To the design office,

We build handling cells for machine shops and sell them through dealers. We need our own floor-mounted six-axis robot arm to load lathes and presses, about 300 a year. It is a mid-priced product: cost matters, but not more than uptime.

It must carry 10 kg at 1,420 mm from its vertical axis to the wrist centre. It should reach straight behind itself turning either way, and also 800 mm behind over the top, without turning. Joint speeds, from the floor up, are 200, 170, 170, 400, 400 and 800°/s. The last three joints must take 22, 22 and 11 N m from the load. Repeatability is ±0.1 mm. We run two shifts and expect 8,000 hours before a drive is replaced.

Coolant and swarf are everywhere: IP65 overall, IP67 from the forearm outwards. It must hold its load when power fails, and meet ISO 10218-1.

Dealers move it with a small crane, so keep it under 220 kg, and under 1.5 m tall when parked.

It bolts to our bed plates: four M16 threads on a 226 mm square. Our grippers need 72 h7 and 45 h7 pilots, with four M5 threads and two 5 H7 holes on a 60 mm circle. Gripper lines, each up to 12 mm and 20 mm as a bundle, should pass through the middle of the flange. We also want two 6 mm air lines and ten signal wires on the forearm. Our cabinet gives 200 V and 1.5 kVA.

We have milling, turning, sheet-metal, painting and assembly in house, and regular suppliers for castings, forgings, weldments, mouldings, rubber, gears, heat treatment and electronics.

Regards,
Product manager, handling cells

**Design reasoning**

**1. What the load asks of each joint**

The worst case is the arm stretched level with 10 kg. At 22 N m the load's centre may lie 22 / (10 × 9.81) = 0.224 m from the wrist axis. I estimate 507 N m at J2 and 149 N m at J3, both still to be tested. Each drive gives the lesser of its reducer's rating and motor torque × ratio × 0.8.

| Joint | Must hold, N m | Motor gives, N m | Drive rating, N m | Motor at full speed, rpm |
|---|---|---|---|---|
| J1 | no gravity | 6.4 × 99.8 × 0.8 = 511 | 490 | 3,330 |
| J2 | 507 | 6.4 × 141 × 0.8 = 722 | 720 | 4,000 |
| J3 | 149 | 2.39 × 141 × 0.8 = 270 | 270 | 4,000 |
| J4 | 22 | 1.27 × 86.7 × 0.8 = 88 | 75 | 5,780 |
| J5 | 22 | 0.64 × 83.3 × 0.8 = 43 | 27 | 5,560 |
| J6 | 11 | 0.48 × 40 × 0.8 = 15 | 15 | 5,330 |

J2 holds the arm without a balancer, so I leave that out.

**2. Reaching over the top**

The links are 170 forward, 590 up the lower arm, then 140 and 645 to the wrist: 170 + 590 + √(140² + 645²) = 1,420 mm. J2 leans back 60°, which gives 590 sin 60° − 170 + 660 = 1,001 mm behind.

- A parallel link would put the J3 motor on the turret, but its rods reach dead centre within 180° of elbow travel. I want 264°.
- A forked lower arm would have to span the elbow and its motor, over 250 mm, and its crosspiece would stop the forearm folding through.

So the arm is serial, with a one-sided lower arm that the elbow swings past.

**3. Iron below, aluminium from the elbow on**

The base is cast iron; turret and lower arm are ductile iron. Taken as a plain box of 190 × 58 with 8 mm walls, the lower arm's waist sees about 14 MPa at J2's peak of 2,100 N m. Stiffness governs, and aluminium would need a much larger section. The price is a heavy arm.

Elbow, forearm and wrist are A356, because J2 and J3 carry them. The forearm's neck, about 62 over 49, sees 10 × 9.81 × 0.5 = 49 N m from the payload, or about 3.4 MPa.

J2's peak torque alone puts 2,100 / (2 × 0.251) = 4.2 kN on each loaded floor bolt. Even if one bolt took it all, 8.4 kN is under a tenth of the 91 kN proof load of an M16 of class 8.8.

**4. A full turn, with a stop**

A fixed 24 mm post against the turret's 36 mm sleeve keeps their centres 30 mm apart. At a radius of 140 that costs 12° on each side, so the arm could not point straight back. I use a dog that swings ±34°. With the sleeve straight behind, its centre is 64 sin 34° = 35.8 mm from the dog's line and contact needs 30, so the stop meets about 3° past 180°.

An overrun brings an estimated 530 J. The dog bends, can take 600 J by calculation and is then renewed; an overrun test must confirm that narrow margin. Urethane buffers on pressed pins stop J2 and J3, and pads catch J5. J2's pin bends by 11° for an estimated 220 J; the energies at J3 and J5 are still to be worked out.

**5. A loom through the joints**

A motor on the J1 axis would block the cables. It stands 122 mm aside instead and drives a hollow cycloidal reducer through 30 and 92 teeth. The loom rises through a 36 mm liner and is bound to 30 mm at its top. J4 is also hollow, with its motor 61.5 mm above the axis.

Rubber bushes grip the loom on both sides of J4. Over the 340 mm between them the cores lie loose, so ±190° winds them instead of twisting them. J2 and J3 carry the harness outside, in a sleeve under a guard.

**6. A wrist with a hole in it**

Putting the J6 motor behind the flange is simplest. It would fill the bore that the tool lines need and hang about 1 kg more on J5. Both wrist motors therefore sit in the forearm and drive 3GT belts. J6 continues through a cross shaft and mitre gears to a hollow strain-wave unit. Its belt pulls 27 / 30 / 0.8 / 0.0191 = 59 N at peak.

Tool lines enter by 23 × 14 slots in the fork's cheeks and leave by a 23 mm bore.

J5's strain-wave unit has 18.5 mm between wrist and cheek. Ten M3 screws hold its hub: 10 × 2 kN × 0.2 × 25 mm = 100 N m, against the 71 that the unit bears in a stop. Two dowels set its place.

**7. Keeping coolant out**

Flat gaskets close the covers, O-rings the spigots from the base to J4's case, and lip seals the shafts. Other bolted faces get sealant, and fittings through a wall an O-ring, a gasket or sealed threads. A membrane vent lets the base breathe without drawing water past the seals.

**8. Making 300 a year**

- *Links and shaped covers:* sand castings. Patterns suit this volume; dies do not. They need draft, cores and risers; fitting faces, seats and belt ways are milled.
- *Flat covers and brackets:* laser-cut sheet, bent where needed, with no tooling.
- *Rings, tubes, flange and trunnion:* turned. The dog and stop block are milled from bar.
- *Spur gears:* 42CrMo4, hobbed after tempering on a ground bore, then nitrided. No quench follows, so the teeth need no grinding.
- *Mitre gears:* 16MnCr5, case-hardened, ground on their seats and lapped as a pair.
- *Pulleys:* aluminium, turned, with milled grooves.
- *Gaskets:* cut from NBR sheet.
- *Bought:* reducers, servo motors with brakes and absolute encoders, bearings, belts, seals, connectors and glands.

**9. Assembly and service**

1. Screw the J1 ring to the base; fit the dog, its spring and its cap.
2. Build the J1 reducer and stop block into the turret, set it on the ring and screw the carrier from below.
3. Fit the cable tube, loom clamp and J1 motor, then the J2 reducer and motor.
4. Add the lower arm, then the elbow with its drives.
5. Build the wrist into the forearm, fit motors and belts, and join the forearm to J4.
6. Clamp the loom, thread the harness and plug it in, close the covers, clamp the sleeve, fill in the grease, and pin J1 to J5 to set their encoders. J6 takes a gauge.

The loom parts at plugs in turret and elbow, so the sleeve or the forearm's leads can be changed alone. The belts lie under the side covers. The hub dowels have pulling threads, so the wrist comes out of the fork.

**10. Check against the brief**

- *10 kg at 1,420 mm:* reach met by geometry; the payload is to be tested, since the J2 and J3 loads are estimates.
- *Behind, over the top:* met, 1,001 mm against 800.
- *Straight behind, either way:* met, ±180°.
- *Speeds:* the gearing gives them; to be tested under load.
- *Wrist moments 22, 22, 11 N m:* met when held, with 75, 27 and 15. J5 is the weak spot: the controller must ease starts to keep it under 37.
- *8,000 hours:* missed if J5 turns against 22 N m all the time; I estimate 2,700 h for its wave generator at 2,000 rpm. By the cube law an average of about 15 N m would reach 8,000. For the full 22, J5 needs a reducer with ∛(8,000 / 2,700) = 1.44 times the rated torque and a ratio that keeps it within its speed limit, as 400°/s at 100:1 means 400 / 6 × 100 = 6,670 rpm; fork and wrist must grow to take it before their patterns are released, which adds weight at the end of the arm. The model still has the smaller J5 reducer, fork and wrist. Other drives are to be tested.
- *±0.1 mm:* to be tested.
- *Holding without power:* met by calculation. The brakes give 9 × 141 = 1,269 N m at J2 and 2.6 × 141 = 367 at J3. Brake times ratio gives 121, 53 and 24 at J4 to J6, against 22, 22 and 11.
- *ISO 10218-1:* to be assessed with the cabinet. J4 and J6 have software limits only.
- *Mass:* not yet shown. I calculate 218 kg against 220: 214 for the pieces and an estimated 4 for cables and grease. That leaves 2 kg for the larger J5 reducer, fork and wrist and for the castings' spread, so the base and turret must be lightened before their patterns are released, and the arm weighed.
- *Parked height:* met, 500 + 590 + 257 = 1,347 mm.
- *IP65 and IP67:* to be tested.
- *Bed plate and gripper patterns:* met, with four 18 mm holes on a 226 mm square, and 72 h7 and 45 h7 pilots with four M5 and two 5 H7 holes on a 60 mm circle.
- *Tool lines:* they fit, with 14 mm slots for 12 mm lines and a 23 mm bore for the 20 mm bundle; how they bend at J5's ends of travel is to be tested.
- *Air and signals on the forearm:* met, two lines and ten cores.
- *200 V, 1.5 kVA:* voltage met. The motors' ratings total 5.5 kW, and J2 alone needs 507 × 2.97 rad/s = 1.5 kW before losses to lift the stretched arm at full speed, so with losses that lift draws more than 1.5 kVA while it lasts. We must ask you whether the supply bears such peaks, and work out the draw over real cycles, then test it. If either is too high, we need a larger supply from you, as limiting the power would cost speed.
- *Mid price:* not costed.

Two more trade-offs remain: tilting J5 also turns the flange, which the controller must cancel, and the J1 dog, like a buffer pin, has to be replaced after any overrun that bends it.

design.py (build123d, millimetres) builds the pieces and their assembly, and ends with product, the parts list, where each made piece names the folder of its shop programs. Its other words: bodies: what moves as one, the first standing still; joins: how the copies of a body hold; joints: a tree, each at 0 in the pose drawn; stops: copies that meet at the end of a range; couples: gears, screws, belts and cables; followers: pushed along until they touch; springs: their two ends; cables: drawn only; order: each copy with the way it comes from, and how far; show: about six seconds of the product at work; stands: false if it is held, hung or bolted down; mounted: what a wall, door or bench holds; pushed: stays until it is moved on; yearly: how many are made in a year; spec: the ratings, loads, sizes and flows of such a product; drives: what moves each axis; tools: tool points with their payload; tolerances: datums, sizes and fits that matter, by piece. Part 1 of 6:

FILE: design.py
"""Six-axis handling robot: 10 kg payload, 1,420 mm reach, hollow wrist."""

import math
from functools import cache
from typing import NamedTuple

from build123d import *


# ---------------------------------------------------------------- axes
# At home the lower arm is upright and on the near side (-y), and the forearm points to -x.
J2_AHEAD, J2_HEIGHT = 170, 500
ARM_LENGTH = 590
ELBOW_RISE, FOREARM_LENGTH = 140, 645
FLANGE_FACE = 73
POSE = {"J1": -13, "J2": 9, "J3": -6, "J4": 0, "J5": 0, "J6": 0}
TRAVEL = {"J1": (-180, 180), "J2": (-145, 60), "J3": (-82, 182), "J4": (-190, 190), "J5": (-120, 120), "J6": (-360, 360)}

# ---------------------------------------------------------------- shop standards
DRAFT = 1
PLATE, BRACKET_THICK, GASKET, SQUEEZED = 3, 5, 1, 0.8  # a bend's inner radius is one thickness
SLIP, WIDE_SLIP = 0.02, 0.04  # off the radius of a pilot, and of one over 100 across
JOURNAL, DRIVEN_IN = 0.005, 0.02  # on the radius of a k5 journal, and of an s6 shank that is pressed into steel or iron
END_PLAY, J5_END_PLAY = 0.05, 0.1  # of a locating bearing's outer ring between its two shoulders; J5's has no picked shim
RUN = 0.05  # off the radius of what turns inside a bought unit
LEAD_IN = 0.5
BITE = 0.2  # by which rubber and springs are drawn into what they press on
AIR_PITCH, GLAND_PITCH, BULKHEAD_PLAY = 1, 1.5, 0.4  # M10 and M14 x 1 air fittings; M12, M16 and M40 x 1.5 vent and glands
# An O-ring lies in a groove under the head of each fitting that passes a sealed wall: its bore and cord, the groove's diameter and depth
FACE_SEALS = {"Signal socket": (17, 1.5, 20.2, 1.15), "Air fitting": (10.5, 1, 12.7, 0.75), "Air outlet": (14, 1, 16.4, 0.8), "User socket": (21, 1, 23.4, 0.8)}
PITCH = {3: 0.5, 4: 0.7, 5: 0.8, 6: 1, 8: 1.25, 10: 1.5, 12: 1.75, 16: 2}
CLEARANCE = {3: 3.4, 4: 4.5, 5: 5.5, 6: 6.6, 8: 9, 10: 11, 12: 13.5, 16: 18}
COUNTERBORE = {3: 6.5, 4: 8, 5: 10, 6: 11, 8: 15, 10: 18}
CAP_HEAD = {3: (5.5, 2.5), 4: (7, 3), 5: (8.5, 4), 6: (10, 5), 8: (13, 6), 10: (16, 8), 12: (18, 10), 16: (24, 14)}  # ISO 4762: head, key
BUTTON_HEAD = {3: (5.7, 1.65, 2), 4: (7.6, 2.2, 2.5), 5: (9.5, 2.75, 3), 6: (10.5, 3.3, 4), 8: (14, 4.4, 5)}  # ISO 7380: head, height, key


def circle_of(count, diameter, first=0):
    return [(diameter / 2 * math.cos(a), diameter / 2 * math.sin(a)) for a in (math.radians(first + 360 * k / count) for k in range(count))]


def grid_of(xs, ys):
    return [(x, y) for x in xs for y in ys]


def oblong(x0, x1, y0, y1, radius=0):
    return [(x0, y0, radius), (x1, y0, radius), (x1, y1, radius), (x0, y1, radius)]


def centred(width, height, radius=0):
    return oblong(-width / 2, width / 2, -height / 2, height / 2, radius)


def slot(length, width, x=0, y=0):
    return oblong(x - length / 2, x + length / 2, y - width / 2, y + width / 2, min(length, width) / 2)


def with_other_half(corners):
    """Corners below the x axis, from left to right, and their mirror images."""
    return corners + [(x, -y, *r) for x, y, *r in reversed(corners) if y]


def top(z, x=0, y=0):
    return Plane((x, y, z), (1, 0, 0), (0, 0, 1))


def under(z, x=0, y=0):
    return Plane((x, y, z), (1, 0, 0), (0, 0, -1))


def near(y, x=0, z=0):
    return Plane((x, y, z), (1, 0, 0), (0, -1, 0))


def far(y, x=0, z=0):
    return Plane((x, y, z), (-1, 0, 0), (0, 1, 0))


def front(x, y=0, z=0):
    return Plane((x, y, z), (0, -1, 0), (-1, 0, 0))


def rear(x, y=0, z=0):
    return Plane((x, y, z), (0, 1, 0), (1, 0, 0))


def moved(face, x, y, z=0):
    return Plane(face.from_local_coords((x, y, z)), face.x_dir, face.z_dir)


def turned(face, degrees):
    return Plane(face.location * Rot(0, 0, degrees))


def facing_back(face):
    return Plane(face.origin, face.x_dir, -face.z_dir)


def radial(face, radius):
    """On a hub of that radius, looking out along the face's x."""
    return Plane(face.origin + face.x_dir * radius, face.z_dir, face.x_dir)


# Outlines are corners (x, y), with a radius as a third size; a negative one is a chamfer.
# Turned profiles are corners (radius, height along the joint's axis).

# ---------------------------------------------------------------- base
FOOT_THICK, FLOOR_BOLT_SQUARE, FLOOR_BOLT_LENGTH, FLOOR_WASHER_THICK = 20, 226, 40, 3
FOOT = with_other_half([(-138, -140, 25), (-78, -140, 8), (-68, -128, 3), (68, -128, 3), (78, -140, 8), (138, -140, 25)])
FLOOR_BOLTS = grid_of(*[(-FLOOR_BOLT_SQUARE / 2, FLOOR_BOLT_SQUARE / 2)] * 2)
JACK_HOLES = grid_of((-90, 90), (-127.5, 127.5))
DRUM_R, DRUM_TOP, DRUM_ROOM_R, DRUM_BORE = 130, 215, 113, 224
BOX_HALF, BOX_REAR, HUMP_TOP = 87, 280, 275
BOX_SIDE = [(60, 0), (BOX_REAR, 0), (BOX_REAR, 255), (245, 255, 6), (244, HUMP_TOP, 6), (178, HUMP_TOP, 6), (176, 207, 6), (60, 207)]
BOX_ROOM = [(60, 24), (134, 24, 8), (146, 12, 8), (263, 12, 8), (263, 243, 8), (190, 243, 8), (188, 195, 8), (60, 195)]
BOX_ROOM_HALF = 73
FLOOR_RECESS, FLOOR_PLATE, FLOOR_FACE, FLOOR_SPOTS = 250, 248, under(8), circle_of(8, 238, 22.5)
VENT_BOSS, VENT_BOSS_TOP = oblong(148, 190, -10, 80, 12), 240
VENT, VENT_SEAT_D, VENT_THREAD, VENT_WALL = top(VENT_BOSS_TOP - 1, 165, 67), 20, 12, 50
PAD_MIDDLE = 82
PAD = [(-64, -PAD_MIDDLE), (64, -PAD_MIDDLE), (61.5, 78, 10), (-61.5, 78, 10)]
PADS = {"front": front(-153, 0, PAD_MIDDLE), "near": near(-135, 0, PAD_MIDDLE), "far": far(135, 0, PAD_MIDDLE), "battery": far(102, 205, PAD_MIDDLE)}
PAD_DEPTH = {"front": 60, "near": 45, "far": 45, "battery": 35}
ACCESS_PLATE, ACCESS_WINDOW = centred(122, 152, 10), centred(80, 110, 12)
ACCESS_SPOTS = grid_of((-51, 51), (-66, 0, 66))
CONNECTOR_FACE = rear(BOX_REAR, 0, 128)
CONNECTOR_PLATE, CONNECTOR_WINDOW, CONNECTOR_THICK = centred(162, 240, 8), centred(124, 200, 12), 4
CONNECTOR_SPOTS = grid_of((-72, 72), (-110, -37, 37, 110))
SOCKETS = {"power": (32, -48), "encoder": (32, 62)}
SOCKET_SIZES = {"power": (86, 103), "encoder": (65, 83)}  # cut-out and screws of heavy-duty connectors, sizes 16B and 10B: neither plug fits the other's socket
SOCKET_CUTOUTS = {kind: centred(35, length, 3) for kind, (length, _) in SOCKET_SIZES.items()}
SOCKET_SPOTS = {kind: grid_of((-16, 16), (-pitch / 2, pitch / 2)) for kind, (_, pitch) in SOCKET_SIZES.items()}
AIR_INLETS, SIGNAL_INLET = [(-35, -50), (-35, -15)], (-35, 40)
LOOM_SPOTS = [(-30, 40), (30, 20), (-20, -32), (20, -32)]
LOOM_BRACKET_WIDTH, LOOM_BRACKET, TIE_HOLES = 72, [(-52, -165), (-52, 0), (50, 0)], grid_of((8, 26), (-113, -157))
EARTH_SPOT, LUG_THICK, LUG_REACH = (84, 0), 1, 20  # under the J1 ring
BOARD_SIZE, BOARD_THICK, BOARD_AT, BOARD_POSTS, POST_HEIGHT = (66, 50), 1.6, (0, 22), grid_of((-28, 28), (-20, 20)), 8
POST_HOLE = 4.2
BOARD_PLUGS, PLUG_PITCH = {"cell A": (-14, 18), "cell B": (14, 18), "encoders": (9, -17)}, 2.5  # JST XH
HOLDER_AT, HOLDER_SPOTS, CELL_SPACING = (0, -28), [(-33, 0), (33, 0)], 16
# An overrun of J1 with the loaded arm outstretched brings 530 J. The dog bends round the knee of its flank at 55 kN, takes 600 J before the nose could pass, and is then renewed.
DOG_PIVOT, DOG_FLOOR, DOG_THICK, DOG_WIDTH, DOG_LENGTH, DOG_SWING, DOG_PIN = 204, 254, 20, 24, 74, 34, 16
DOG_KNEE, DOG_BEND = 35, 30  # along the dog, and the angle by which the flank falls away there
DOG_SEAL = (DOG_PIN, 20, 2.5)  # a springless lip in the top of the dog keeps water and dust out of its greased pivot
DOG_PIN_LENGTH, DOG_PIN_DEPTH, DOG_BOSS_UNDER, RING_PILOT_DEPTH = 45, 18, 228, 32
# A spring under the dog draws it back to the middle, so that the nose always meets its side
SPRING_POST, SPRING_POST_LENGTH, POST_NECK, POST_NECK_AT = 5, 20, 3.2, 3
DOG_SPRING_Z, DOG_SPRING_SPAN, DOG_SPRING_D, DOG_SPRING_WIRE = 248, 40, 8, 1
DOG_SPRING_FACE = top(DOG_SPRING_Z, DOG_PIVOT - DOG_LENGTH)
POST_ENDS = {"base": under(DOG_SPRING_Z + POST_NECK_AT, DOG_PIVOT - DOG_LENGTH + DOG_SPRING_SPAN), "stop dog": DOG_SPRING_FACE.offset(-POST_NECK_AT)}
DOG_CAP, DOG_CAP_SPOTS = oblong(-20, 34, -48, 48, 4), [(12, -38), (12, 38)]

# ---------------------------------------------------------------- J1
RING_TOP, RING_UNDER, CARRIER_SEAT = 229, 209, 226
J1_TUBE_R, J1_CARRIER_R, J1_CASE_R, J1_PILOT_R = 22.5, 80, 111, 95
J1_RING = [(J1_TUBE_R, RING_UNDER, -LEAD_IN), (DRUM_BORE / 2 - WIDE_SLIP, RING_UNDER, -LEAD_IN), (DRUM_BORE / 2 - WIDE_SLIP, DRUM_TOP), (126, DRUM_TOP, -LEAD_IN),
           (126, RING_TOP, -1), (J1_CARRIER_R, RING_TOP, -LEAD_IN), (J1_CARRIER_R, CARRIER_SEAT), (J1_TUBE_R, CARRIER_SEAT)]
RING_GROOVE_R, RING_GROOVE_Z, RING_GROOVE_WIDTH = DRUM_BORE / 2 - 2, 212.3, 3.4  # for an O-ring of 2.5 cord
J1_CASE_CIRCLE, J1_CASE_FIRST = 204, 15
J1_CASE_UNDER, SKIRT_UNDER, J1_PILOT_TOP = 254, 280, 298
J1_TUBE = [(19.5, 203, -1), (38, 203, -LEAD_IN), (38, RING_UNDER), (J1_TUBE_R - SLIP, RING_UNDER), (J1_TUBE_R - SLIP, 386, -1), (19.5, 386, -1)]
J1_LINER = [(18, J1_TUBE[0][1] - 2, -0.5), (J1_TUBE[0][0] + 0.04, J1_TUBE[0][1] - 2, -0.5), (J1_TUBE[0][0] + 0.04, J1_TUBE[-1][1]), (22, J1_TUBE[-1][1]),
            (22, J1_TUBE[-1][1] + 2), (18, J1_TUBE[-1][1] + 2, 1.5)]  # hangs by its flange, under the turret's bush, and keeps the twisting loom off the steel
J1_MODULE, J1_PINION_TEETH, J1_GEAR_TEETH, BACKLASH = 2, 30, 92, 0.08
J1_MOTOR_Y = J1_MODULE * (J1_PINION_TEETH + J1_GEAR_TEETH) / 2
J1_GEAR_FACE, J1_INPUT_TOP, J1_INPUT_R, J1_BEARING_Z, J1_SEAL_Z = (334, 350), 337, 55, 358, 370
J1_GEAR_CIRCLE, J1_GEAR_SUNK = 96, 6  # the screws pass outside the bearing, which is pressed onto the loose gear first
J1_TUBE_SEATS = [(72, 9.5), (58, 19), (48, 26)]  # bearing, seal and tube: diameter, depth
J1_GEAR_TIP = J1_MODULE * (J1_GEAR_TEETH + 2) / 2
J1_GEAR = [(24, J1_INPUT_TOP), (J1_INPUT_R, J1_INPUT_TOP), (J1_INPUT_R, J1_GEAR_FACE[0], -LEAD_IN), (J1_GEAR_TIP, J1_GEAR_FACE[0]),
           (J1_GEAR_TIP, J1_GEAR_FACE[1]), (29.5, J1_GEAR_FACE[1]), (29.5, J1_BEARING_Z), (27.5, J1_BEARING_Z), (27.5, 367, -LEAD_IN), (24, 367, -LEAD_IN)]
J1_PINION_FACE, J1_PINION_TIP = (41, 59), J1_MODULE * (J1_PINION_TEETH + 2) / 2
J1_PINION = [(11, 12, -LEAD_IN), (20, 12, -1), (20, J1_PINION_FACE[0]), (J1_PINION_TIP, J1_PINION_FACE[0]), (J1_PINION_TIP, J1_PINION_FACE[1]), (11, J1_PINION_FACE[1], -LEAD_IN)]
STOP_RADIUS, STOP_SEAT, STOP_BAR, STOP_BAR_THICK, STOP_NOSE, STOP_HEIGHT = 140, 309, centred(36, 100, 6), 20, 26, 54
STOP_SLEEVE = oblong(STOP_NOSE / 2 + 0.05, 18, STOP_BAR_THICK, STOP_HEIGHT, -1)

# ---------------------------------------------------------------- turret
DECK_UNDER, DECK_TOP = 323, 335
DECK = [(-185, -70, 20), (-113, -128, 15), (-113, -186, 3), (113, -186, 3), (113, -130, 15), (142, -70, 30), (176, -24, 12), (176, 24, 12), (142, 70, 30),
        (113, 125, 15), (113, 189, 3), (-113, 189, 3), (-113, 112, 15), (-160, 58, 15), (-185, 0, 20)]
SKIRT = [(0, SKIRT_UNDER), (J1_CASE_R, SKIRT_UNDER), (J1_CASE_R + 0.5, 304, 4), (136, 304, 4), (137, 328), (0, 328)]
HORN_X, HORN_WIDTH, HORN_ENDS, HORN_UNDER = 100, 28, (-211, 190), 296
DOME = [(0, 328), (108, 328), (107, 363, 10), (50, 363, 6), (48, 383, 5), (0, 383)]
J1_MOTOR_SEAT, PEDESTAL = 392, centred(134, 132, 14)
GEAR_ROOM = [(0, J1_PILOT_TOP), (97, J1_PILOT_TOP), (97, 354, 4), (47, 354), (45, J1_BEARING_Z), (0, J1_BEARING_Z)]
PINION_ROOM = [(0, 322), (38, 322, 5), (38, 346), (56, 364, 5), (56, 380), (0, 380)]
TURRET_BOX = [(-100, -100, 8), (-68, -100, 8), (-60, -114, 8), (127, -114, 16), (127, 38, 16), (-100, 38, 10)]
TURRET_BOX_TOP, TURRET_WALL = 505, 9
LID_FACE = top(508, 38, -38)
LID, LID_WINDOW, LID_SPOTS = centred(146, 136, 10), centred(108, 100, 14), grid_of((-63, 0, 63), (-59, 59))
PORT_PLATE, PORT_WINDOW, PORT_SPOTS = centred(114, 92, 8), centred(86, 58, 10), grid_of((-48, 48), (-37, 37))
PORT_GLAND, PORT_AIR = (-10, 0), [(33, -13), (33, 13)]
TURRET_PORT = near(-119, 62, 410)
LEAD_PORT, LEAD_PAD, LEAD_GLAND_SPOTS = rear(129, 4, 424), centred(32, 112, 14), grid_of([0], (-39, -13, 13, 39))
J2_AXIS = near(0, -J2_AHEAD, J2_HEIGHT)
CASE_SEAT, CASE_TOP, HUB_FACE, CARRIER_FACE, HUB_FLOOR, DISC_SEAT = 104, 120, 130, 136, 156, 192  # from the centre plane, at J2 and J3
J2_BARREL = [(0, 30), (70, 30), (97, 62, 12), (97, CASE_SEAT), (0, CASE_SEAT)]
J2_SEAT = centred(132, 132, 16)
J2_ROOM = [(0, 12), (57, 12), (57, 36), (78, 60), (0, 60)]
J2_SUPPORT = [(-186, 326, 10), (-190, 362, 20), (-230, 440, 10), (-95, 500, 8), (-95, 326, 8)]
J2_SUPPORT_POCKET = [(-172, 345, 8), (-176, 366, 10), (-190, 394, 6), (-116, 400, 8), (-116, 345, 8)]
J2_FRONT_LUG = [(-217, 395, 6), (-240, 358, 7), (-203, 346, 10), (-168, 358, 12), (-168, 397, 8)]
J2_REAR_LUG, J2_LUG_FACE = [(-90, 487, 5), (-42, 487, 5), (-44, 543, 5), (-90, 543, 5)], 127
STOP_PAD, SKIRT_FLAT = oblong(-162, -104, -56, 56, 10), -118
GLAND_WALL = 14


# ---------------------------------------------------------------- reducers at J2 and J3
class Cycloid(NamedTuple):
    flange_r: float
    pilot_r: float
    carrier_r: float
    stem_r: float
    start: float
    dowel: tuple


J2_REDUCER = Cycloid(94.5, 80, 70, 13, 62, (0, 34))
J3_REDUCER = Cycloid(79.5, 65, 57.5, 11, 72, (0, 28))

# ---------------------------------------------------------------- lower arm
ARM_BACK, ARM_FACE, ARM_EDGE, ARM_WALL = 132, 190, 18, 8
ARM = [(116, -116, 115), (116, 40, 300), (95, 215, 300), (95, 380, 600), (101, 540, 600), (101, ARM_LENGTH + 101, 100),
       (-101, ARM_LENGTH + 101, 100), (-101, 540, 600), (-95, 380, 600), (-95, 215, 300), (-116, 40, 300), (-116, -116, 115)]
FIN_THICK, FIN_TOP = 16, 236
FIN_SIDE = [(150, 44), (186, 48), (197, 140, 120), (FIN_TOP, 214), (FIN_TOP, 312), (176, 428), (150, 428)]
CHANNEL, CHANNEL_FLOOR = oblong(-38, 38, 128, 482, 12), 164
ARM_HEEL = [(-114, 0, 8), (-115, -103, 14), (-30, -103, 8), (-30, 0, 8)]
ARM_TAIL = [(80, -57, 8), (143, -53, 10), (153, 4, 14), (112, 28, 8), (80, 28, 8)]
ARM_EAR = [(-60, ARM_LENGTH + 10, 6), (-60, ARM_LENGTH + 67, 6), (-116, ARM_LENGTH + 67, 14), (-116, ARM_LENGTH + 44, 14), (-80, ARM_LENGTH + 10, 6)]
HUBS = {"J2": (0, 164, J2_REDUCER), "J3": (ARM_LENGTH, 144, J3_REDUCER)}  # height, disc, reducer
DISC_RIM, DISC_THICK = 13, 2
# An overrun of J2 brings 220 J, which bends the pin by 11 degrees at 1,180 N m. Its seat, two diameters deep, then bears 170 to 280 MPa of the iron's 320.
# The pin is drawn by its thread, with 55 kN at most; the thread's hole also vents the seat
BUFFERS, BUFFER_D, BUFFER_PIN_D, BUFFER_LENGTH, BUFFER_SPIGOT, BUFFER_COLLAR = [(0, 130), (0, 480)], 36, 26, 38, 52, 3
BUFFER_BOSS_D, BUFFER_BOSS_TOP = 52, 188  # it runs right through the arm, and shows in the end of the channel
BUFFER_PIN = [(0, -BUFFER_SPIGOT), (BUFFER_PIN_D / 2 + DRIVEN_IN, -BUFFER_SPIGOT, -1), (BUFFER_PIN_D / 2 + DRIVEN_IN, BUFFER_LENGTH - BUFFER_COLLAR),
              (14.5, BUFFER_LENGTH - BUFFER_COLLAR), (14.5, BUFFER_LENGTH, -LEAD_IN), (0, BUFFER_LENGTH)]
PULLER_THREAD, PULLER_DEPTH = 12, 18
BUFFER_SLEEVE = oblong(BUFFER_PIN_D / 2, BUFFER_D / 2, 0, BUFFER_LENGTH - BUFFER_COLLAR, -1)
ARM_EARTH, ARM_EARTH_WALL = turned(near(-CHANNEL_FLOOR - 2, 0, 304), 180), ARM_WALL + 2  # under the guard
GUARD_MIDDLE, GUARD_WIDTH, GUARD_FLAT, GUARD_LIP, GUARD_FLARE = 263, 190, 96, 27, 45
GUARD_SPOTS = grid_of((-85, 85), (-35, 35))

# ---------------------------------------------------------------- harness
SLEEVE_D, SLEEVE_GRIP, SADDLE_D, SADDLE_THICK, SADDLE_WIDTH, SADDLE_SPOTS = 38, 37, 44, 3, 18, [(-31, 0), (31, 0)]
TURRET_PAD = top(DECK_TOP + 2, -40, -163)
TURRET_BRACKET = TURRET_PAD.offset(BRACKET_THICK)
HARNESS_SHELF = [(-72, -66, 5), (38, -66, 5), (38, -37, 3), (58, -37, 3), (58, 18, 3), (-72, 18, 5)]
TURRET_BRACKET_FOOT, TURRET_BRACKET_FACE, TURRET_BRACKET_PAD = 18, 37, oblong(-48, 76, -12, 12, 12)
TURRET_BRACKET_UPRIGHT = [(-58, 0), (58, 0), (58, 30), (46, 72, 6), (-18, 72, 6), (-76, 40, 8), (-76, 13, 4), (-58, 13)]
TURRET_BRACKET_SPOTS, TURRET_SADDLE_AT, TURRET_SADDLE_TURN = [(-35, 0), (35, 0)], (-38, 42), 35
ELBOW_BRACKET = turned(near(-81, -125, 112), 50)
ELBOW_BRACKET_PATH, ELBOW_BRACKET_WEB, ELBOW_BRACKET_WING = [(-24, 0), (23, 0), (23, 116), (-9, 116)], (-40, 14), oblong(14, 40, -9, 11)
ELBOW_BRACKET_SPOTS = [(-28, -16), (2, -16)]
LEADS = {  # diameter, and its lane in the bundle: radius, angle
    "J1 power": (9, 12.5, 30), "J2 power": (9, 12.5, 210), "J1 encoder": (5, 13.2, 342), "J2 encoder": (5, 13.2, 128),
    "J3 power": (7, 11.4, 270), "J4 power": (6, 11.4, 90), "J3 encoder": (5, 13.2, 308), "J4 encoder": (5, 13.2, 162),
    "J5 power": (6, 0, 0), "J6 power": (6, 6.6, 240), "J5 encoder": (5, 6.6, 0), "J6 encoder": (5, 6.6, 120),
    "air 1": (6, 6.6, 300), "air 2": (6, 6.6, 180), "signal": (6, 6.6, 60), "earth": (4, 13.2, 243),
}
GLAND_BORE, GLAND_MOUTH, GLAND_SQUEEZE, INSERT_LENGTH, CUFF = 34, 42, 0.9, 14, (9, 24)
# A rubber bush in a plate grips the loom above J1 and on each side of J4. Those in turret and elbow also carry the plugs at which the loom parts into base, sleeve and wrist
TURRET_CLAMP = turned(top(393), -150)
TURRET_CLAMP_PATH, TURRET_CLAMP_SPOTS = [(-30, 0), (58, 0), (58, 62)], [(-30, 43), (30, 43)]
TURRET_CLAMP_PLAN = [(-26, -26, 25), (26, -26, 25), (26, 8, 8), (40, 30, 8), (40, 70), (-40, 70), (-40, 30, 8), (-26, 8, 8)]
ELBOW_CLAMP = [(-38, -35, 5), (38, -35, 5), (38, -20, 5), (18, 20, 12), (-29, 20, 4), (-29, 44, 4), (-66, 44, 4), (-66, 12, 4), (-38, 12, 4)]
ELBOW_CLAMP_SPOTS, CLAMP_BOSS = [(-30, -28), (30, -28)], 18
BUSHES = {"turret": (29, 39), "elbow": (15, 25), "neck": (15, 22)}  # bore, and hole in the plate
# At each bush the leads (at J4 their cores) and air tubes are packed tight, bedded dry in silicone and bound with stretched tape. The plate's hole closes the split bush on this binding
BUNDLES = {"J1": (28, 30), "J4": (14, 16)}  # packed, and over the tape
BINDING_WIDTH, BINDING_AT = 19, {"turret": -11, "elbow": -11, "neck": -3}  # from the plate's seat
JUNCTION_WINDOWS, JUNCTION_ENDS = {"turret": (20, 26), "elbow": (12, 22)}, (-14, 18)  # each plug passes its cable tube
JUNCTION_SEATS = {"turret": {"power": far(TURRET_CLAMP_PATH[1][0], 13, 42), "signal": far(TURRET_CLAMP_PATH[1][0], -13, 42)},
                  "elbow": {"power": top(PLATE, -56, 28), "signal": top(PLATE, -40, 28)}}
JUNCTION_POLES = {
    "turret": {"power": {"J3 power": (-4, -5), "J4 power": (4.5, 6), "J5 power": (-4.5, 6), "J6 power": (4.5, -5)},
               "signal": {"J3 encoder": (5, -7), "J4 encoder": (-5, 8), "J5 encoder": (-5, -7), "J6 encoder": (0, 0.5), "signal": (5, 8)}},
    "elbow": {"power": {"J5 power": (0, -5), "J6 power": (0, 5)}, "signal": {"J5 encoder": (0, 7), "J6 encoder": (0, -7), "signal": (0, 0)}},
}

# ---------------------------------------------------------------- elbow
ELBOW_HALF, ELBOW_WALL, ELBOW_REAR = 78, 7, -22
ELBOW_SIDE = [(-216, 66, 14), (-47, -73, 30), (71, -73, 66), (71, 78, 24), (ELBOW_REAR, 82, 14), (ELBOW_REAR, 270, 14), (-216, 270, 14)]
ELBOW_SECTION = [(-ELBOW_HALF, -90), (ELBOW_HALF, -90), (ELBOW_HALF, 203, 16), (32, 247, 30), (-32, 247, 30), (-ELBOW_HALF, 203, 16)]
ROOF_RIBS, ROOF_RIB_HALF, ROOF_RIB_TOP = (-138, -68), 59, 257
J4_AXIS = front(0, 0, ELBOW_RISE)
J4_CASE_SEAT, J4_CASE_TOP, J4_OUTPUT_FACE, J4_RING_FACE, J4_INPUT_END = 224, 243, 253, 265, 188
NOSE = [(0, 205), (76, 205), (76, 217, 1), (73, 219), (73, J4_CASE_SEAT), (0, J4_CASE_SEAT)]
ELBOW_PORT = near(-95, -152, 197)
PORT_BOSS_D, PORT_BOSS_DEPTH = 20, 42  # behind the port's lower front screw: it runs into the nose, which feeds the port's frame through it
SIDE_BOSS, SIDE_BOSS_FACE = (-195, 121), 87
J3_BARREL = [(0, 58), (69, 58), (82, 72, 6), (81.5, CASE_SEAT), (0, CASE_SEAT)]
J3_LUG = [(-60, 6, 5), (-123, 6, 7), (-131, 63, 12), (-62, 88, 10), (-48, 128, 8), (-25, 128, 6), (-25, 60, 5)]
J3_LUG_FACE, J3_LUG_STEP, J3_STEP_FACE = 124, oblong(-155, -84, 34, 105, 10), 110
J3_MOTOR_SEAT, J3_COVER_FACE = 9, 127
J3_COVER = [(-45, -66, 18), (64, -66, 46), (64, 72, 18), (-100, 72, 18), (-100, -20, 18)]
J3_COVER_RIM = 16
J3_COVER_SPOTS = [(-42, -57), (20, -57), (55, -15), (52, 60), (-18, 63), (-88, 60), (-90, -14)]
J3_PAD = centred(82, 82, 14)
J3_ROOM = [(0, 3), (56, 3, 5), (58, 60), (63, 70), (0, 70)]
J4_MODULE, J4_PINION_TEETH, J4_GEAR_TEETH = 1.5, 30, 52
J4_MOTOR_RISE = J4_MODULE * (J4_PINION_TEETH + J4_GEAR_TEETH) / 2
J4_MOTOR_SEAT, J4_BULKHEAD, J4_PILOT_R, J4_OUTPUT_R, J4_TUBE_R = 130, 146, 55, 60, 17
J4_PAD = [(-31, -31), (-25, -37), (-25, -87, 24), (25, -87, 24), (25, -37), (31, -31), (31, 31, 4), (-31, 31, 4)]
J4_ROOM_END, J4_SEAL_D, J4_SEAL_SEAT, J4_TUBE_HOLE = 194, 44, 138, 38
J4_GEAR_FACE, J4_GEAR_TIP = (149, 161), J4_MODULE * (J4_GEAR_TEETH + 2) / 2
J4_GEAR = [(19, J4_GEAR_FACE[0], -LEAD_IN), (J4_GEAR_TIP, J4_GEAR_FACE[0]), (J4_GEAR_TIP, J4_GEAR_FACE[1]), (35, J4_GEAR_FACE[1]), (35, J4_INPUT_END + 3, -LEAD_IN),
           (31, J4_INPUT_END + 3, -LEAD_IN), (31, J4_INPUT_END), (19, J4_INPUT_END)]
J4_PINION_FACE, J4_PINION_TIP = (18, 31), J4_MODULE * (J4_PINION_TEETH + 2) / 2
J4_PINION = [(7, 5, -LEAD_IN), (14, 5, -LEAD_IN), (14, J4_PINION_FACE[0]), (J4_PINION_TIP, J4_PINION_FACE[0]), (J4_PINION_TIP, J4_PINION_FACE[1]), (7, J4_PINION_FACE[1], -LEAD_IN)]
NECK_FLANGE_R, NECK_BORE_R, J4_SPIGOT_END = 76, 42, 269
J4_RING = [(J4_TUBE_R, J4_OUTPUT_FACE), (J4_OUTPUT_R, J4_OUTPUT_FACE), (J4_OUTPUT_R, 251, -LEAD_IN), (NECK_FLANGE_R, 251, -1), (NECK_FLANGE_R, J4_RING_FACE, -LEAD_IN),
           (NECK_BORE_R - SLIP, J4_RING_FACE), (NECK_BORE_R - SLIP, J4_SPIGOT_END, -LEAD_IN), (J4_TUBE_R, J4_SPIGOT_END, -LEAD_IN)]
J4_TUBE = [(14.5, 124, -0.8), (J4_TUBE_R - SLIP, 124, -0.8), (J4_TUBE_R - SLIP, J4_SPIGOT_END), (30, J4_SPIGOT_END), (30, J4_SPIGOT_END + 4, -LEAD_IN), (14.5, J4_SPIGOT_END + 4, -1)]
COVER_FACE = rear(ELBOW_REAR, 0, ELBOW_RISE)
COVER_RIM = with_other_half([(-44, -52, 10), (-18, -76, 10), (64, -76, 14), (105, -32, 30)])  # up, across
COVER_SIDE = [(-5, -60), (80, -60), (80, 70, 32), (38, 78, 22), (16, 102, 14), (-5, 112)]  # back, up
COVER_WALL, COVER_SCREW_SEAT = 4, 12
COVER_SPOTS = [(-58, -24), (58, -24), (-55, 63), (55, 63)]
COVER_BOSS_DEPTH = 18

# ---------------------------------------------------------------- forearm, from the wrist centre toward the elbow
FORK_HALF, FORK_INSIDE, FORK_R, NEAR_HUB, FAR_HUB = 52, 42, 41, 36, 45
FAR_RELIEF = oblong(-70, FORK_R + 10, 0, FAR_HUB, 10)  # seen from above: room for the J5 reducer
FORK_SIDE = with_other_half([(-FORK_R, -38, 40.5), (150, -53, 700), (254, -51, 14)])
FORK_GAP = with_other_half([(-70, -70), (92, -70), (82, -44), (66, -16, 12)])
SCOOP, SCOOP_FACE, RIM_R = oblong(-20, 54, 25, 70, 8), 48, 40  # the wrist's ring passes these cast faces with 2.5 to spare
NECK_END = FOREARM_LENGTH - J4_RING_FACE
NECK = [(0, 244), (36, 244), (31, 260, 12), (31, 300, 120), (43, 348, 30), (54, 360), (NECK_FLANGE_R, 360, 3), (NECK_FLANGE_R, NECK_END), (0, NECK_END)]
NECK_ROOM = [(0, 230), (25, 230), (24, 300, 120), (36, 350, 30), (NECK_BORE_R + 1, 366), (NECK_BORE_R + 1, 373), (0, 373)]
NECK_POCKET = 12
NECK_EAR, NECK_EAR_HALF, NECK_EAR_HOLE = [(338, 48, 8), (366, 40, 3), (366, 72, 3), (338, 66, 9)], 13, (348, 58)
MOTOR_ROOM, MOTOR_ROOM_HALF = with_other_half([(75, -14, 16), (89, -43, 6), (150, -46, 300), (246, -44, 10)]), 44
CORED_HALF = 40  # the window's rim, as cast; a pad of the same height joins each motor lug to it and feeds the lug
CORED_WINDOW = with_other_half([(88, -CORED_HALF, 6), (222, -CORED_HALF, 6), (224, -30, 6), (240, -26, 6)])
MOTOR_WINDOW = oblong(86, 224, -42, 42, 6)  # milled down to the ledges
LEDGE_FACE, LEDGE_INSIDE, MOTOR_PLATE_THICK = 36, 31, 4
J5_MOTOR_X, J6_MOTOR_X = 187.5, 120  # belts of 474 and 345
MOTOR_PLATE, MOTOR_PLATE_SPOTS, TENSION_SLOT = centred(62, 81, 5), grid_of((-19, 19), (-35.5, 35.5)), 3
BELT_FLOOR, BELT_WAY_HALF, TRUNNION_SEAT, HUB_POCKET_R = 47.5, {"J5": 18, "J6": 21}, 43.5, 33.5
# The far cheek, heat-treated to T6, is whole under the J5 hub's screws: ten M3 on washers hold 100 N m by friction, and two dowels set the hub.
# These are pressed into the cheek, slide in the hub, and are drawn by their inner threads, from under the far cover, before the wrist leaves the fork
PULL_THREAD, PULL_THREAD_DEPTH, PULL_HOLE_DEPTH, PULL_OVERSIZE = 4, 6, 10, 0.01  # of a dowel ISO 8735, 6 m6
HUB_CIRCLE, HUB_DOWEL_ANGLE, HUB_WASHER, HUB_ISLAND_END, CHEEK_BORE = 50, 75, (3.2, 7, 0.5), 19, 29
HUB_SPOTS = [spot for k, spot in enumerate(circle_of(12, HUB_CIRCLE)) if k not in (5, 7)]  # the belt's two strands take the place of two
TRUNNION_D, PULLEY_BEARING_D, WRIST_BEARING_D, NECK_PILOT_DEPTH, USER_SOCKET_D = 52, 32, 50, 8, 20
CABLE_SLOT_AT, CABLE_SLOT, SLOT_WALL = (52, 0), (23, 14), 2.5
SIDE_COVER = with_other_half([(-FORK_R, -38, 40.5), (150, -51.5, 700), (249, -49.5, 13)])
SIDE_COVER_ROOM = with_other_half([(-31, -29, 28), (150, -40, 500), (228, -38, 10), (242, -24, 8)])
SIDE_COVER_THICK, SIDE_COVER_WALL, SIDE_COVER_SEAT, SIDE_GASKET, SIDE_SQUEEZED = 8.6, 3, 3.6, 0.5, 0.4
BULGE = [(58, -40, 4), (150, -46, 400), (243, -45, 10), (243, 43, 10), (112, 41, 150)]
BULGE_CROWN, BULGE_HEIGHT = [(96, -26, 4), (150, -30, 400), (226, -29, 8), (226, 30, 8), (132, 29, 90)], 14.6
SIDE_COVER_SPOTS = [(-37, 0), *[(x, s * z) for x, z in ((0, 37), (74, 42), (147, 47), (234, 41)) for s in (-1, 1)]]
CLIP_HOLES, CLIP_SEAT = [(79, 24), (104, 24)], SIDE_COVER_THICK + 1
CLIP_BOSS = [(0, SIDE_COVER_THICK - 1), (6, SIDE_COVER_THICK - 1), (5, CLIP_SEAT), (0, CLIP_SEAT)]
USER_PAD, USER_PAD_TOP, USER_PAD_WALL = oblong(104, 241, -26, 26, 6), 54, 12
USER_SOCKET_AT, USER_SOCKET_SPOTS, AIR_OUTLETS = (128, 0), [(0, -18), (0, 18)], [(229, -15), (229, 15)]
AIR_PORT_D, AIR_PORT_PITCH, AIR_PORT_DEPTH = 9.728, 0.907, 7  # G1/8
AIR_OUTLET_D, AIR_OUTLET_DEPTH = 14, 17  # behind the J5 motor, where the tubes have room to turn
WRIST_PAD, WRIST_PAD_THICK, WRIST_PAD_ALONG = centred(12, 20, 2), 2, 13  # on the slopes of the fork's throat
NECK_CLAMP, NECK_CLAMP_D, NECK_CLAMP_SPOTS = rear(258), 46, circle_of(2, 35)  # a tap's holder passes the neck's waist
NECK_BOSS, NECK_BOSS_ENDS, NECK_SEAT_D = (14, 9), (-12, 2), 47  # from the clamp plate's seat
KEEL, KEEL_UNDER = oblong(218, 238, -46, 46, 8), 57
ZERO_EAR, ZERO_EAR_BACK = oblong(-40.5, -15, -35, -1, 6), SCOOP_FACE

# ---------------------------------------------------------------- wrist
WRIST_FACE, WRIST_RING_R, WRIST_BACK = 50, 45.5, 12
WRIST_BARREL = [(0, WRIST_BACK), (28.3, WRIST_BACK, 3), (31, 33, 4), (WRIST_RING_R, 41.5), (WRIST_RING_R, WRIST_FACE), (0, WRIST_FACE)]
WRIST_SWEEP = [(0, -50), (62, -50), (56, 10), (WRIST_RING_R - 1, 43), (WRIST_RING_R - 1, 48), (0, 48)]  # the lobes stay inside it
FAR_LOBE, FAR_LOBE_FACES, J5_RING_SEAT, J5_RING_R, J5_RING_TOP = with_other_half([(-46, -36.3), (42, -47.9, 41.5)]), (15, 29), 26.5, 40, 40.5
NEAR_LOBE, NEAR_LOBE_FACES = with_other_half([(-46, -33), (37, -37.5, 35)]), (14, 35)
WRIST_CAP, WRIST_CAP_THICK, WRIST_CAP_SPOTS = centred(26, 44, 4), 2, grid_of((-9, 9), (-17.5, 17.5))
CHEEK_CLEAR_R, J6_PILOT_R, J6_PILOT_DEPTH, MITRE_ROOM_R, MITRE_ROOM_FLOOR = 42.5, 34, 6, 24.25, 16.5
LOBE_STOCK, MITRE_ROOM_STEPS = 1.5, [(31, 13.5), (27, WRIST_BACK - 1)]  # seal seat and tube hole: diameter, floor
# Each fast shaft of the wrist is of one piece of steel through its two ball bearings, and a lip seal keeps its grease from the belts
# J5's is located by its outer bearing, which the pulley clamps to the shaft and the cheek shuts into the hub; J6's by its rear one, which a shim and the reducer shut into the wrist.
# The cross shaft bears on its inner one, against which the mitres' thrust and the wave spring both push it. That bearing is pressed on first, by its inner ring;
# both outer rings slide in the trunnion, so no fitting force passes through the balls.
LOBE_BEARING_Y, PULLEY_BEARING_Y, BEARING_FLOAT, SPRING_ROOM = 25.5, {"J5": FAR_HUB - 7, "J6": BELT_FLOOR - 7}, 0.5, 1.5
J5_TAIL_Y, J5_TAIL_D, J6_REAR_BEARING_X, J6_FRONT_BEARING_X = 21.5, 19, 36.5, 54
J6_SHIM, J6_SHIM_BORE = WRIST_FACE - J6_PILOT_DEPTH - J6_REAR_BEARING_X - 6, 46.8  # picked to give the end play
J5_SEAL, J5_SEAL_Y, CROSS_SEAL, CROSS_SEAL_Y, WRIST_SEAL_D, WRIST_SEAL_Y = (22, 28, 4), 33.5, (20, 26, 4), 34.5, 60, 32
SPRING_SEAT = PULLEY_BEARING_Y["J6"] - SPRING_ROOM
SHIM, TRUNNION_R = 0.5, 33  # the shim is picked, 0.1 to 1, to set the mitres' backlash
TRUNNION = [(PULLEY_BEARING_D / 2, LOBE_BEARING_Y, -0.3), (20, LOBE_BEARING_Y, -0.3), (20, LOBE_BEARING_Y + 6), (21.3, LOBE_BEARING_Y + 6), (21.3, WRIST_SEAL_Y + 1), (TRUNNION_D / 2 - SLIP, WRIST_SEAL_Y + 1, -LEAD_IN),
            (TRUNNION_D / 2 - SLIP, TRUNNION_SEAT + SHIM), (TRUNNION_R, TRUNNION_SEAT + SHIM), (TRUNNION_R, BELT_FLOOR, -LEAD_IN), (PULLEY_BEARING_D / 2, BELT_FLOOR, -0.3),
            (PULLEY_BEARING_D / 2, SPRING_SEAT), (CROSS_SEAL[1] / 2, SPRING_SEAT, -0.3), (CROSS_SEAL[1] / 2, CROSS_SEAL_Y), (11, CROSS_SEAL_Y),
            (11, 33), (14.5, 33), (14.5, LOBE_BEARING_Y + 7), (PULLEY_BEARING_D / 2, LOBE_BEARING_Y + 7)]
MITRE_MODULE, MITRE_TEETH, MITRE_ADDENDUM, MITRE_DEDENDUM, MITRE_PLAY, MITRE_SPAN = 2, 22, 1.8, 2.2, 0.04, (0.8, 1.04)  # the play is off each flank
MITRE_CASE, MITRE_HRC, MITRE_HARD_TO = 0.5, 60, {"shaft": 39, "gear": 28}  # case-hardened short of their threads, then ground, and lapped as a pair
MITRE_BLANK = [(23.27, 20.73), (19.55, 17.42), (16.47, 20.5)]  # from the back cone over the tip cone and the front cone; the apex is the wrist centre
PULLEY_SEAT = {joint: y + 7 for joint, y in PULLEY_BEARING_Y.items()}
SHAFT_END, SPIGOT_D, SPIGOT_DEPTH, PULLEY_SPOTS = {"J5": PULLEY_SEAT["J5"] - 0.2, "J6": PULLEY_SEAT["J6"]}, 7, 3, circle_of(3, 13)
SHAFT_R, SHOULDER_R, MITRE_HUB_R, PULLEY_SCREW_SEAT = 10 + JOURNAL, 11.3, 20 + JOURNAL, 52
TRACK_R = 9.95  # between the cross shaft's two bearing seats: the inner ring passes clear of the seal's track
SEAL_TRACK = [(SHAFT_R, PULLEY_BEARING_Y["J6"]), (TRACK_R, PULLEY_BEARING_Y["J6"] - 1), (TRACK_R, LOBE_BEARING_Y + 8), (SHAFT_R, LOBE_BEARING_Y + 7)]
CROSS_SHAFT = [(0, SHAFT_END["J6"]), (SHAFT_R, SHAFT_END["J6"], -0.5), *SEAL_TRACK, (SHAFT_R, LOBE_BEARING_Y), (SHOULDER_R, LOBE_BEARING_Y), (SHOULDER_R, 24.5), (19.5, 24.5), *MITRE_BLANK, (0, 20.5)]
MITRE_RING = [(13.5, 26.5), (15.5, 26.5), (15.5, 42, -0.3), (MITRE_HUB_R, 42, -0.3), (MITRE_HUB_R, J6_REAR_BEARING_X), (21, J6_REAR_BEARING_X), (21, 23), *MITRE_BLANK, (13.5, 20.5)]
MITRE_SET_SCREWS = [turned(top(32), a) for a in (0, 90)]
BELT_PITCH, BELT_Y, BELT_WIDTH = 3, 48.8, 6  # 59 N at J6's peak torque, 32 N at J5's and 37 N from its brake
WRIST_PULLEY_TEETH, MOTOR_PULLEY_TEETH = {"J5": 30, "J6": 40}, {"J5": 36, "J6": 30}

PITCH_LINE, GROOVE_DEPTH, GROOVE_WIDTH, PULLEY_RIM = 0.38, 1.25, 1.9, 2  # 3GT
PULLEY_TIP = {teeth: round(teeth * BELT_PITCH / math.tau - PITCH_LINE, 2) for teeth in (*WRIST_PULLEY_TEETH.values(), *MOTOR_PULLEY_TEETH.values())}
WRIST_PULLEY_FACE, WRIST_PULLEY_END, MOTOR_PULLEY_FACE, MOTOR_PULLEY_HUB_R, MOTOR_PULLEY_SCREW = (48.3, 55.2), 56, (12.3, 19.3), 12, top(8.2)  # their ends run 2 from the covers
WRIST_PULLEY = {joint: [(0, SHAFT_END[joint] - SPIGOT_DEPTH + 0.5), (SPIGOT_D / 2 - 0.005, SHAFT_END[joint] - SPIGOT_DEPTH + 0.5, -0.3), (SPIGOT_D / 2 - 0.005, PULLEY_SEAT[joint]),
                        (SHOULDER_R, PULLEY_SEAT[joint]), (SHOULDER_R, WRIST_PULLEY_FACE[0]), *((PULLEY_TIP[teeth], y) for y in WRIST_PULLEY_FACE),
                        (PULLEY_TIP[teeth] + PULLEY_RIM, WRIST_PULLEY_FACE[1]), (PULLEY_TIP[teeth] + PULLEY_RIM, WRIST_PULLEY_END), (0, WRIST_PULLEY_END)] for joint, teeth in WRIST_PULLEY_TEETH.items()}
MOTOR_PULLEY = {joint: [(5.5, 5, -0.3), (MOTOR_PULLEY_HUB_R, 5, -0.3), (MOTOR_PULLEY_HUB_R, 11.3), (PULLEY_TIP[teeth] + PULLEY_RIM, 11.3), (PULLEY_TIP[teeth] + PULLEY_RIM, MOTOR_PULLEY_FACE[0]),
                        *((PULLEY_TIP[teeth], y) for y in MOTOR_PULLEY_FACE), (5.5, MOTOR_PULLEY_FACE[1], -0.3)] for joint, teeth in MOTOR_PULLEY_TEETH.items()}
J6_CASE_TOP, J6_OUTPUT_FACE, J6_INPUT_END, WRIST_BORE_R, WRIST_TUBE_R = 62.5, 63, 27, 11.5, 13
FLANGE_SPIGOT_END, WRIST_TUBE_ENDS = 60, (12.8, 71)  # the tube is pressed into the flange, down to a shoulder, and touches nothing else but its seal
TOOL_FLANGE = [(WRIST_TUBE_R, FLANGE_SPIGOT_END, -LEAD_IN), (20 - SLIP, FLANGE_SPIGOT_END, -0.3), (20 - SLIP, J6_OUTPUT_FACE), (36, J6_OUTPUT_FACE, -0.3), (36, FLANGE_FACE, -1), (22.5, FLANGE_FACE),
               (22.5, FLANGE_FACE + 10, -1), (WRIST_BORE_R + 3, FLANGE_FACE + 10), (WRIST_BORE_R, FLANGE_FACE + 7), (WRIST_BORE_R, WRIST_TUBE_ENDS[1]), (WRIST_TUBE_R, WRIST_TUBE_ENDS[1])]  # pilots 72 h7 and 45 h7
WRIST_TUBE = oblong(WRIST_BORE_R, WRIST_TUBE_R + DRIVEN_IN, *WRIST_TUBE_ENDS, -0.4)
TOOL_CIRCLE, TOOL_DEPTH = 60, 7
TOOL_THREADS, TOOL_DOWELS = circle_of(4, TOOL_CIRCLE, 45), circle_of(2, TOOL_CIRCLE, 90)


# ---------------------------------------------------------------- zero holes
class ZeroHole(NamedTuple):
    face: Plane
    size: float
    depth: float


# A pin through a pair of reamed holes holds its joint while the encoder is set: J1 at -40 degrees, J2 to J5 at 0.
J1_ZERO_AT, J1_ZERO_ANGLE, J2_ZERO_AT, J3_ZERO_AT, J4_ZERO_AT, J5_ZERO_AT = (HORN_X, 175), -40, (139, 0), (-102, 53), (66, 0), (-35, -28)
ZERO_HOLES = {
    "J1 base": ZeroHole(moved(turned(top(HUMP_TOP), J1_ZERO_ANGLE), *J1_ZERO_AT), 10, 12),
    "J1 turret": ZeroHole(top(DECK_TOP + 1, *J1_ZERO_AT), 10, DECK_TOP + 2 - HORN_UNDER),
    "J2 turret": ZeroHole(moved(J2_AXIS, *J2_ZERO_AT, J2_LUG_FACE), 14, 12),
    "J2 arm": ZeroHole(facing_back(moved(near(-ARM_BACK), *J2_ZERO_AT)), 14, 45),
    "J3 arm": ZeroHole(facing_back(moved(near(-ARM_BACK, 0, ARM_LENGTH), *J3_ZERO_AT)), 14, 45),
    "J3 elbow": ZeroHole(near(-J3_STEP_FACE, *J3_ZERO_AT), 14, 20),
    "J4 elbow": ZeroHole(moved(J4_AXIS, *J4_ZERO_AT, J4_CASE_SEAT), 6, 10),
    "J4 ring": ZeroHole(top(J4_RING_FACE, *J4_ZERO_AT), 6, 15),  # the pin passes clearance holes in the neck's flange and the reducer's case
    "J5 fork": ZeroHole(near(-FORK_HALF, *J5_ZERO_AT), 4, FORK_HALF - ZERO_EAR_BACK + 1),
    "J5 wrist": ZeroHole(near(-NEAR_LOBE_FACES[1], *J5_ZERO_AT), 4, 6),
    "J6 wrist": ZeroHole(radial(turned(front(4 - WRIST_FACE), -105), WRIST_RING_R), 4, 5),
}
J2_ZERO_BOSS, J2_ZERO_BOSS_D, J2_ZERO_BOSS_DEPTH = ZERO_HOLES["J2 turret"].face, 26, 16.5


# ---------------------------------------------------------------- grease ports
class Port(NamedTuple):
    body: str
    face: Plane
    wall: float
    size: int = 10
    sunk: float = 1.5  # the spot face on which the plug's collar seals

    @property
    def pitch(self):
        return 1 if self.size == 10 else PITCH[self.size]


# Grease goes in on the motor's side of J1, J2 and J3, through the reducer, and out on the other. J5 and J6 have an outlet opposite the inlet; J4 has its inlet on top and its outlet low on the far side.
J1_DRAIN, J1_DRAIN_R, GREASE_WAY, J4_OUTLET_WAY = turned(top(221), 120), 52, 8, 56
LOBE_PORT_Y, LOBE_PORT_Z, LOBE_WAY_R, LOBE_WAY, MITRE_PORT_X, MITRE_PORT_Z = 20.75, 42, 15, 4, -28, 30.3
GREASE_PORTS = {
    "J1 inlet": Port("turret", rear(70, J1_MOTOR_Y, 370), 20), "J1 outlet": Port("base", radial(J1_DRAIN, J1_RING[3][0]), 12, 8, 0),
    "J2 inlet": Port("turret", top(575, -J2_AHEAD, -22), 20), "J2 outlet": Port("lower arm", near(-HUB_FLOOR, 0, -J2_REDUCER.dowel[1]), HUB_FLOOR - CARRIER_FACE, sunk=0),
    "J3 inlet": Port("elbow", rear(74, -38, 0), 20), "J3 outlet": Port("lower arm", near(-HUB_FLOOR, 0, ARM_LENGTH - J3_REDUCER.dowel[1]), HUB_FLOOR - CARRIER_FACE, sunk=0),
    "J4 inlet": Port("elbow", top(251, -172, 0), 25), "J4 outlet": Port("elbow", far(ELBOW_HALF + 2, -165, 110), 14),
    "J5 inlet": Port("wrist", top(LOBE_PORT_Z, 0, LOBE_PORT_Y), 7, 5), "J5 outlet": Port("wrist", under(-LOBE_PORT_Z, 0, LOBE_PORT_Y), 7, 5),
    "J6 inlet": Port("wrist", top(MITRE_PORT_Z, MITRE_PORT_X), 7, 5), "J6 outlet": Port("wrist", under(-MITRE_PORT_Z, MITRE_PORT_X), 7, 5),
}
PLUG_NAMES = {10: "Grease plug", 8: "Drain plug", 5: "Wrist grease plug"}  # the drain plug, in the rim of the J1 ring, is headless and seats on the step of its hole
PLUG_SIZES, SPOT_FACES = {10: (14, 4, 8), 5: (8, 2.5, 4)}, {10: 16, 5: 9}  # collar with its seal: diameter, height; and the thread's length


# ---------------------------------------------------------------- servo motors, with the shaft along +z from the flange
class Servo(NamedTuple):
    frame: float
    body: float
    flange: float
    pilot: tuple  # diameter, height
    circle: float
    screw: int
    shaft: tuple  # diameter, shoulder, end
    lengths: tuple  # stator, brake, encoder
    encoder: float
    key: tuple  # DIN 6885: width, length
    end_screw: int = 0

    @property
    def spots(self):
        return circle_of(4, self.circle, 45)


SHOULDER_MOTOR = Servo(130, 118, 12, (110, 6), 145, 8, (22, 12, 58), (108, 34, 50), 88, (6, 36), 8)
J3_MOTOR = Servo(80, 80, 8, (70, 3), 90, 6, (19, 6, 40), (74, 26, 16), 56, (6, 25), 6)
J4_MOTOR = Servo(60, 60, 6, (50, 3), 70, 5, (14, 5, 30), (78, 28, 16), 44, (5, 18), 5)
J5_MOTOR = Servo(60, 60, 6, (50, 3), 70, 4, (11, 5, 20), (55, 26, 16), 44, (4, 12))
J6_MOTOR = J5_MOTOR._replace(lengths=(42, 24, 16))
J1_MOTOR_FACE = under(J1_MOTOR_SEAT, 0, J1_MOTOR_Y)
J2_MOTOR_FACE = J2_AXIS
J3_MOTOR_FACE = turned(near(J3_MOTOR_SEAT), 90)
J4_MOTOR_FACE = front(-J4_MOTOR_SEAT, 0, ELBOW_RISE + J4_MOTOR_RISE)
J5_MOTOR_FACE = Plane((J5_MOTOR_X, LEDGE_FACE, 0), (1, 0, 0), (0, 1, 0))
J6_MOTOR_FACE = turned(near(-LEDGE_FACE, J6_MOTOR_X), 90)
J3_DRAW_SEAT, J2_DRAW_SEAT = 50, 70


# ---------------------------------------------------------------- screws
class Screws(NamedTuple):
    body: str
    face: Plane  # the face that is tapped, looking at the heads
    spots: list
    size: int
    length: int
    grip: float
    finish: str = "black"
    button: bool = False
    through: float = 0  # thickness of a wall that is tapped through

    @property
    def thread(self):
        return self.through or math.ceil(self.length - self.grip + 1.5 * PITCH[self.size])

    @property
    def drilled(self):
        return self.through or self.thread + math.ceil(2 * PITCH[self.size])


COVERED = PLATE + SQUEEZED
PLATE_FACE = CONNECTOR_FACE.offset(CONNECTOR_THICK + SQUEEZED)
BATTERY_FACE = facing_back(PADS["battery"].offset(SQUEEZED))
GUARD_FACE = near(-FIN_TOP, 0, GUARD_MIDDLE)
TURRET_SADDLE = turned(moved(near(TURRET_BRACKET.origin.Y - TURRET_BRACKET_FACE, TURRET_BRACKET.origin.X, TURRET_BRACKET.origin.Z), *TURRET_SADDLE_AT), TURRET_SADDLE_TURN)
ELBOW_SADDLE = ELBOW_BRACKET.offset(ELBOW_BRACKET_PATH[-1][1])
NEAR_CHEEK, FAR_CHEEK = near(-FORK_HALF), Plane((0, FORK_HALF, 0), (1, 0, 0), (0, 1, 0))
SCREWS = {
    **{f"{side.title()} plate screw": Screws("base", face, ACCESS_SPOTS, 6, 12, COVERED, "cream", True) for side, face in PADS.items()},
    "Floor plate screw": Screws("base", FLOOR_FACE, FLOOR_SPOTS, 5, 12, COVERED, "steel", True),
    "Connector plate screw": Screws("base", CONNECTOR_FACE, CONNECTOR_SPOTS, 6, 12, CONNECTOR_THICK + SQUEEZED, "cream", True),
    **{f"{kind.title()} socket screw": Screws("base", moved(PLATE_FACE, *at), SOCKET_SPOTS[kind], 4, 8, 4, "steel", through=CONNECTOR_THICK) for kind, at in SOCKETS.items()},
    "Loom bracket screw": Screws("base", PADS["near"].offset(SQUEEZED), LOOM_SPOTS, 5, 8, PLATE, "cream", True, BRACKET_THICK),
    "Earth screw": Screws("base", under(RING_UNDER), [EARTH_SPOT], 5, 8, LUG_THICK, "steel"),
    "Board screw": Screws("base", moved(BATTERY_FACE, BOARD_AT[0], -BOARD_AT[1], POST_HEIGHT - PLATE), BOARD_POSTS, 3, 6, BOARD_THICK, "steel", True),
    "Holder screw": Screws("base", moved(BATTERY_FACE, HOLDER_AT[0], -HOLDER_AT[1], POST_HEIGHT - PLATE), HOLDER_SPOTS, 3, 8, 3, "steel", True),
    "Dog cap screw": Screws("base", top(HUMP_TOP, DOG_PIVOT), DOG_CAP_SPOTS, 6, 12, PLATE, button=True),
    "J1 ring screw": Screws("base", top(DRUM_TOP), circle_of(12, 236, 15), 8, 25, RING_TOP - DRUM_TOP, "cream"),
    "J1 carrier screw": Screws("base", under(CARRIER_SEAT), circle_of(12, 128, 15), 10, 35, CARRIER_SEAT - RING_UNDER),
    "J1 tube screw": Screws("base", under(RING_UNDER), circle_of(4, 62, 45), 5, 12, 6),
    "J1 gear screw": Screws("J1 input", top(J1_INPUT_TOP), circle_of(6, J1_GEAR_CIRCLE), 6, 16, J1_GEAR_FACE[1] - J1_GEAR_SUNK - J1_INPUT_TOP),
    "J1 case screw": Screws("turret", under(SKIRT_UNDER), circle_of(12, J1_CASE_CIRCLE, -J1_CASE_FIRST), 8, 40, SKIRT_UNDER - J1_CASE_UNDER, "cream"),
    "Stop block screw": Screws("turret", under(STOP_SEAT, -STOP_RADIUS), [(0, -35), (0, 35)], 12, 35, STOP_BAR_THICK),
    "J1 motor screw": Screws("turret", facing_back(J1_MOTOR_FACE), SHOULDER_MOTOR.spots, 8, 25, SHOULDER_MOTOR.flange),
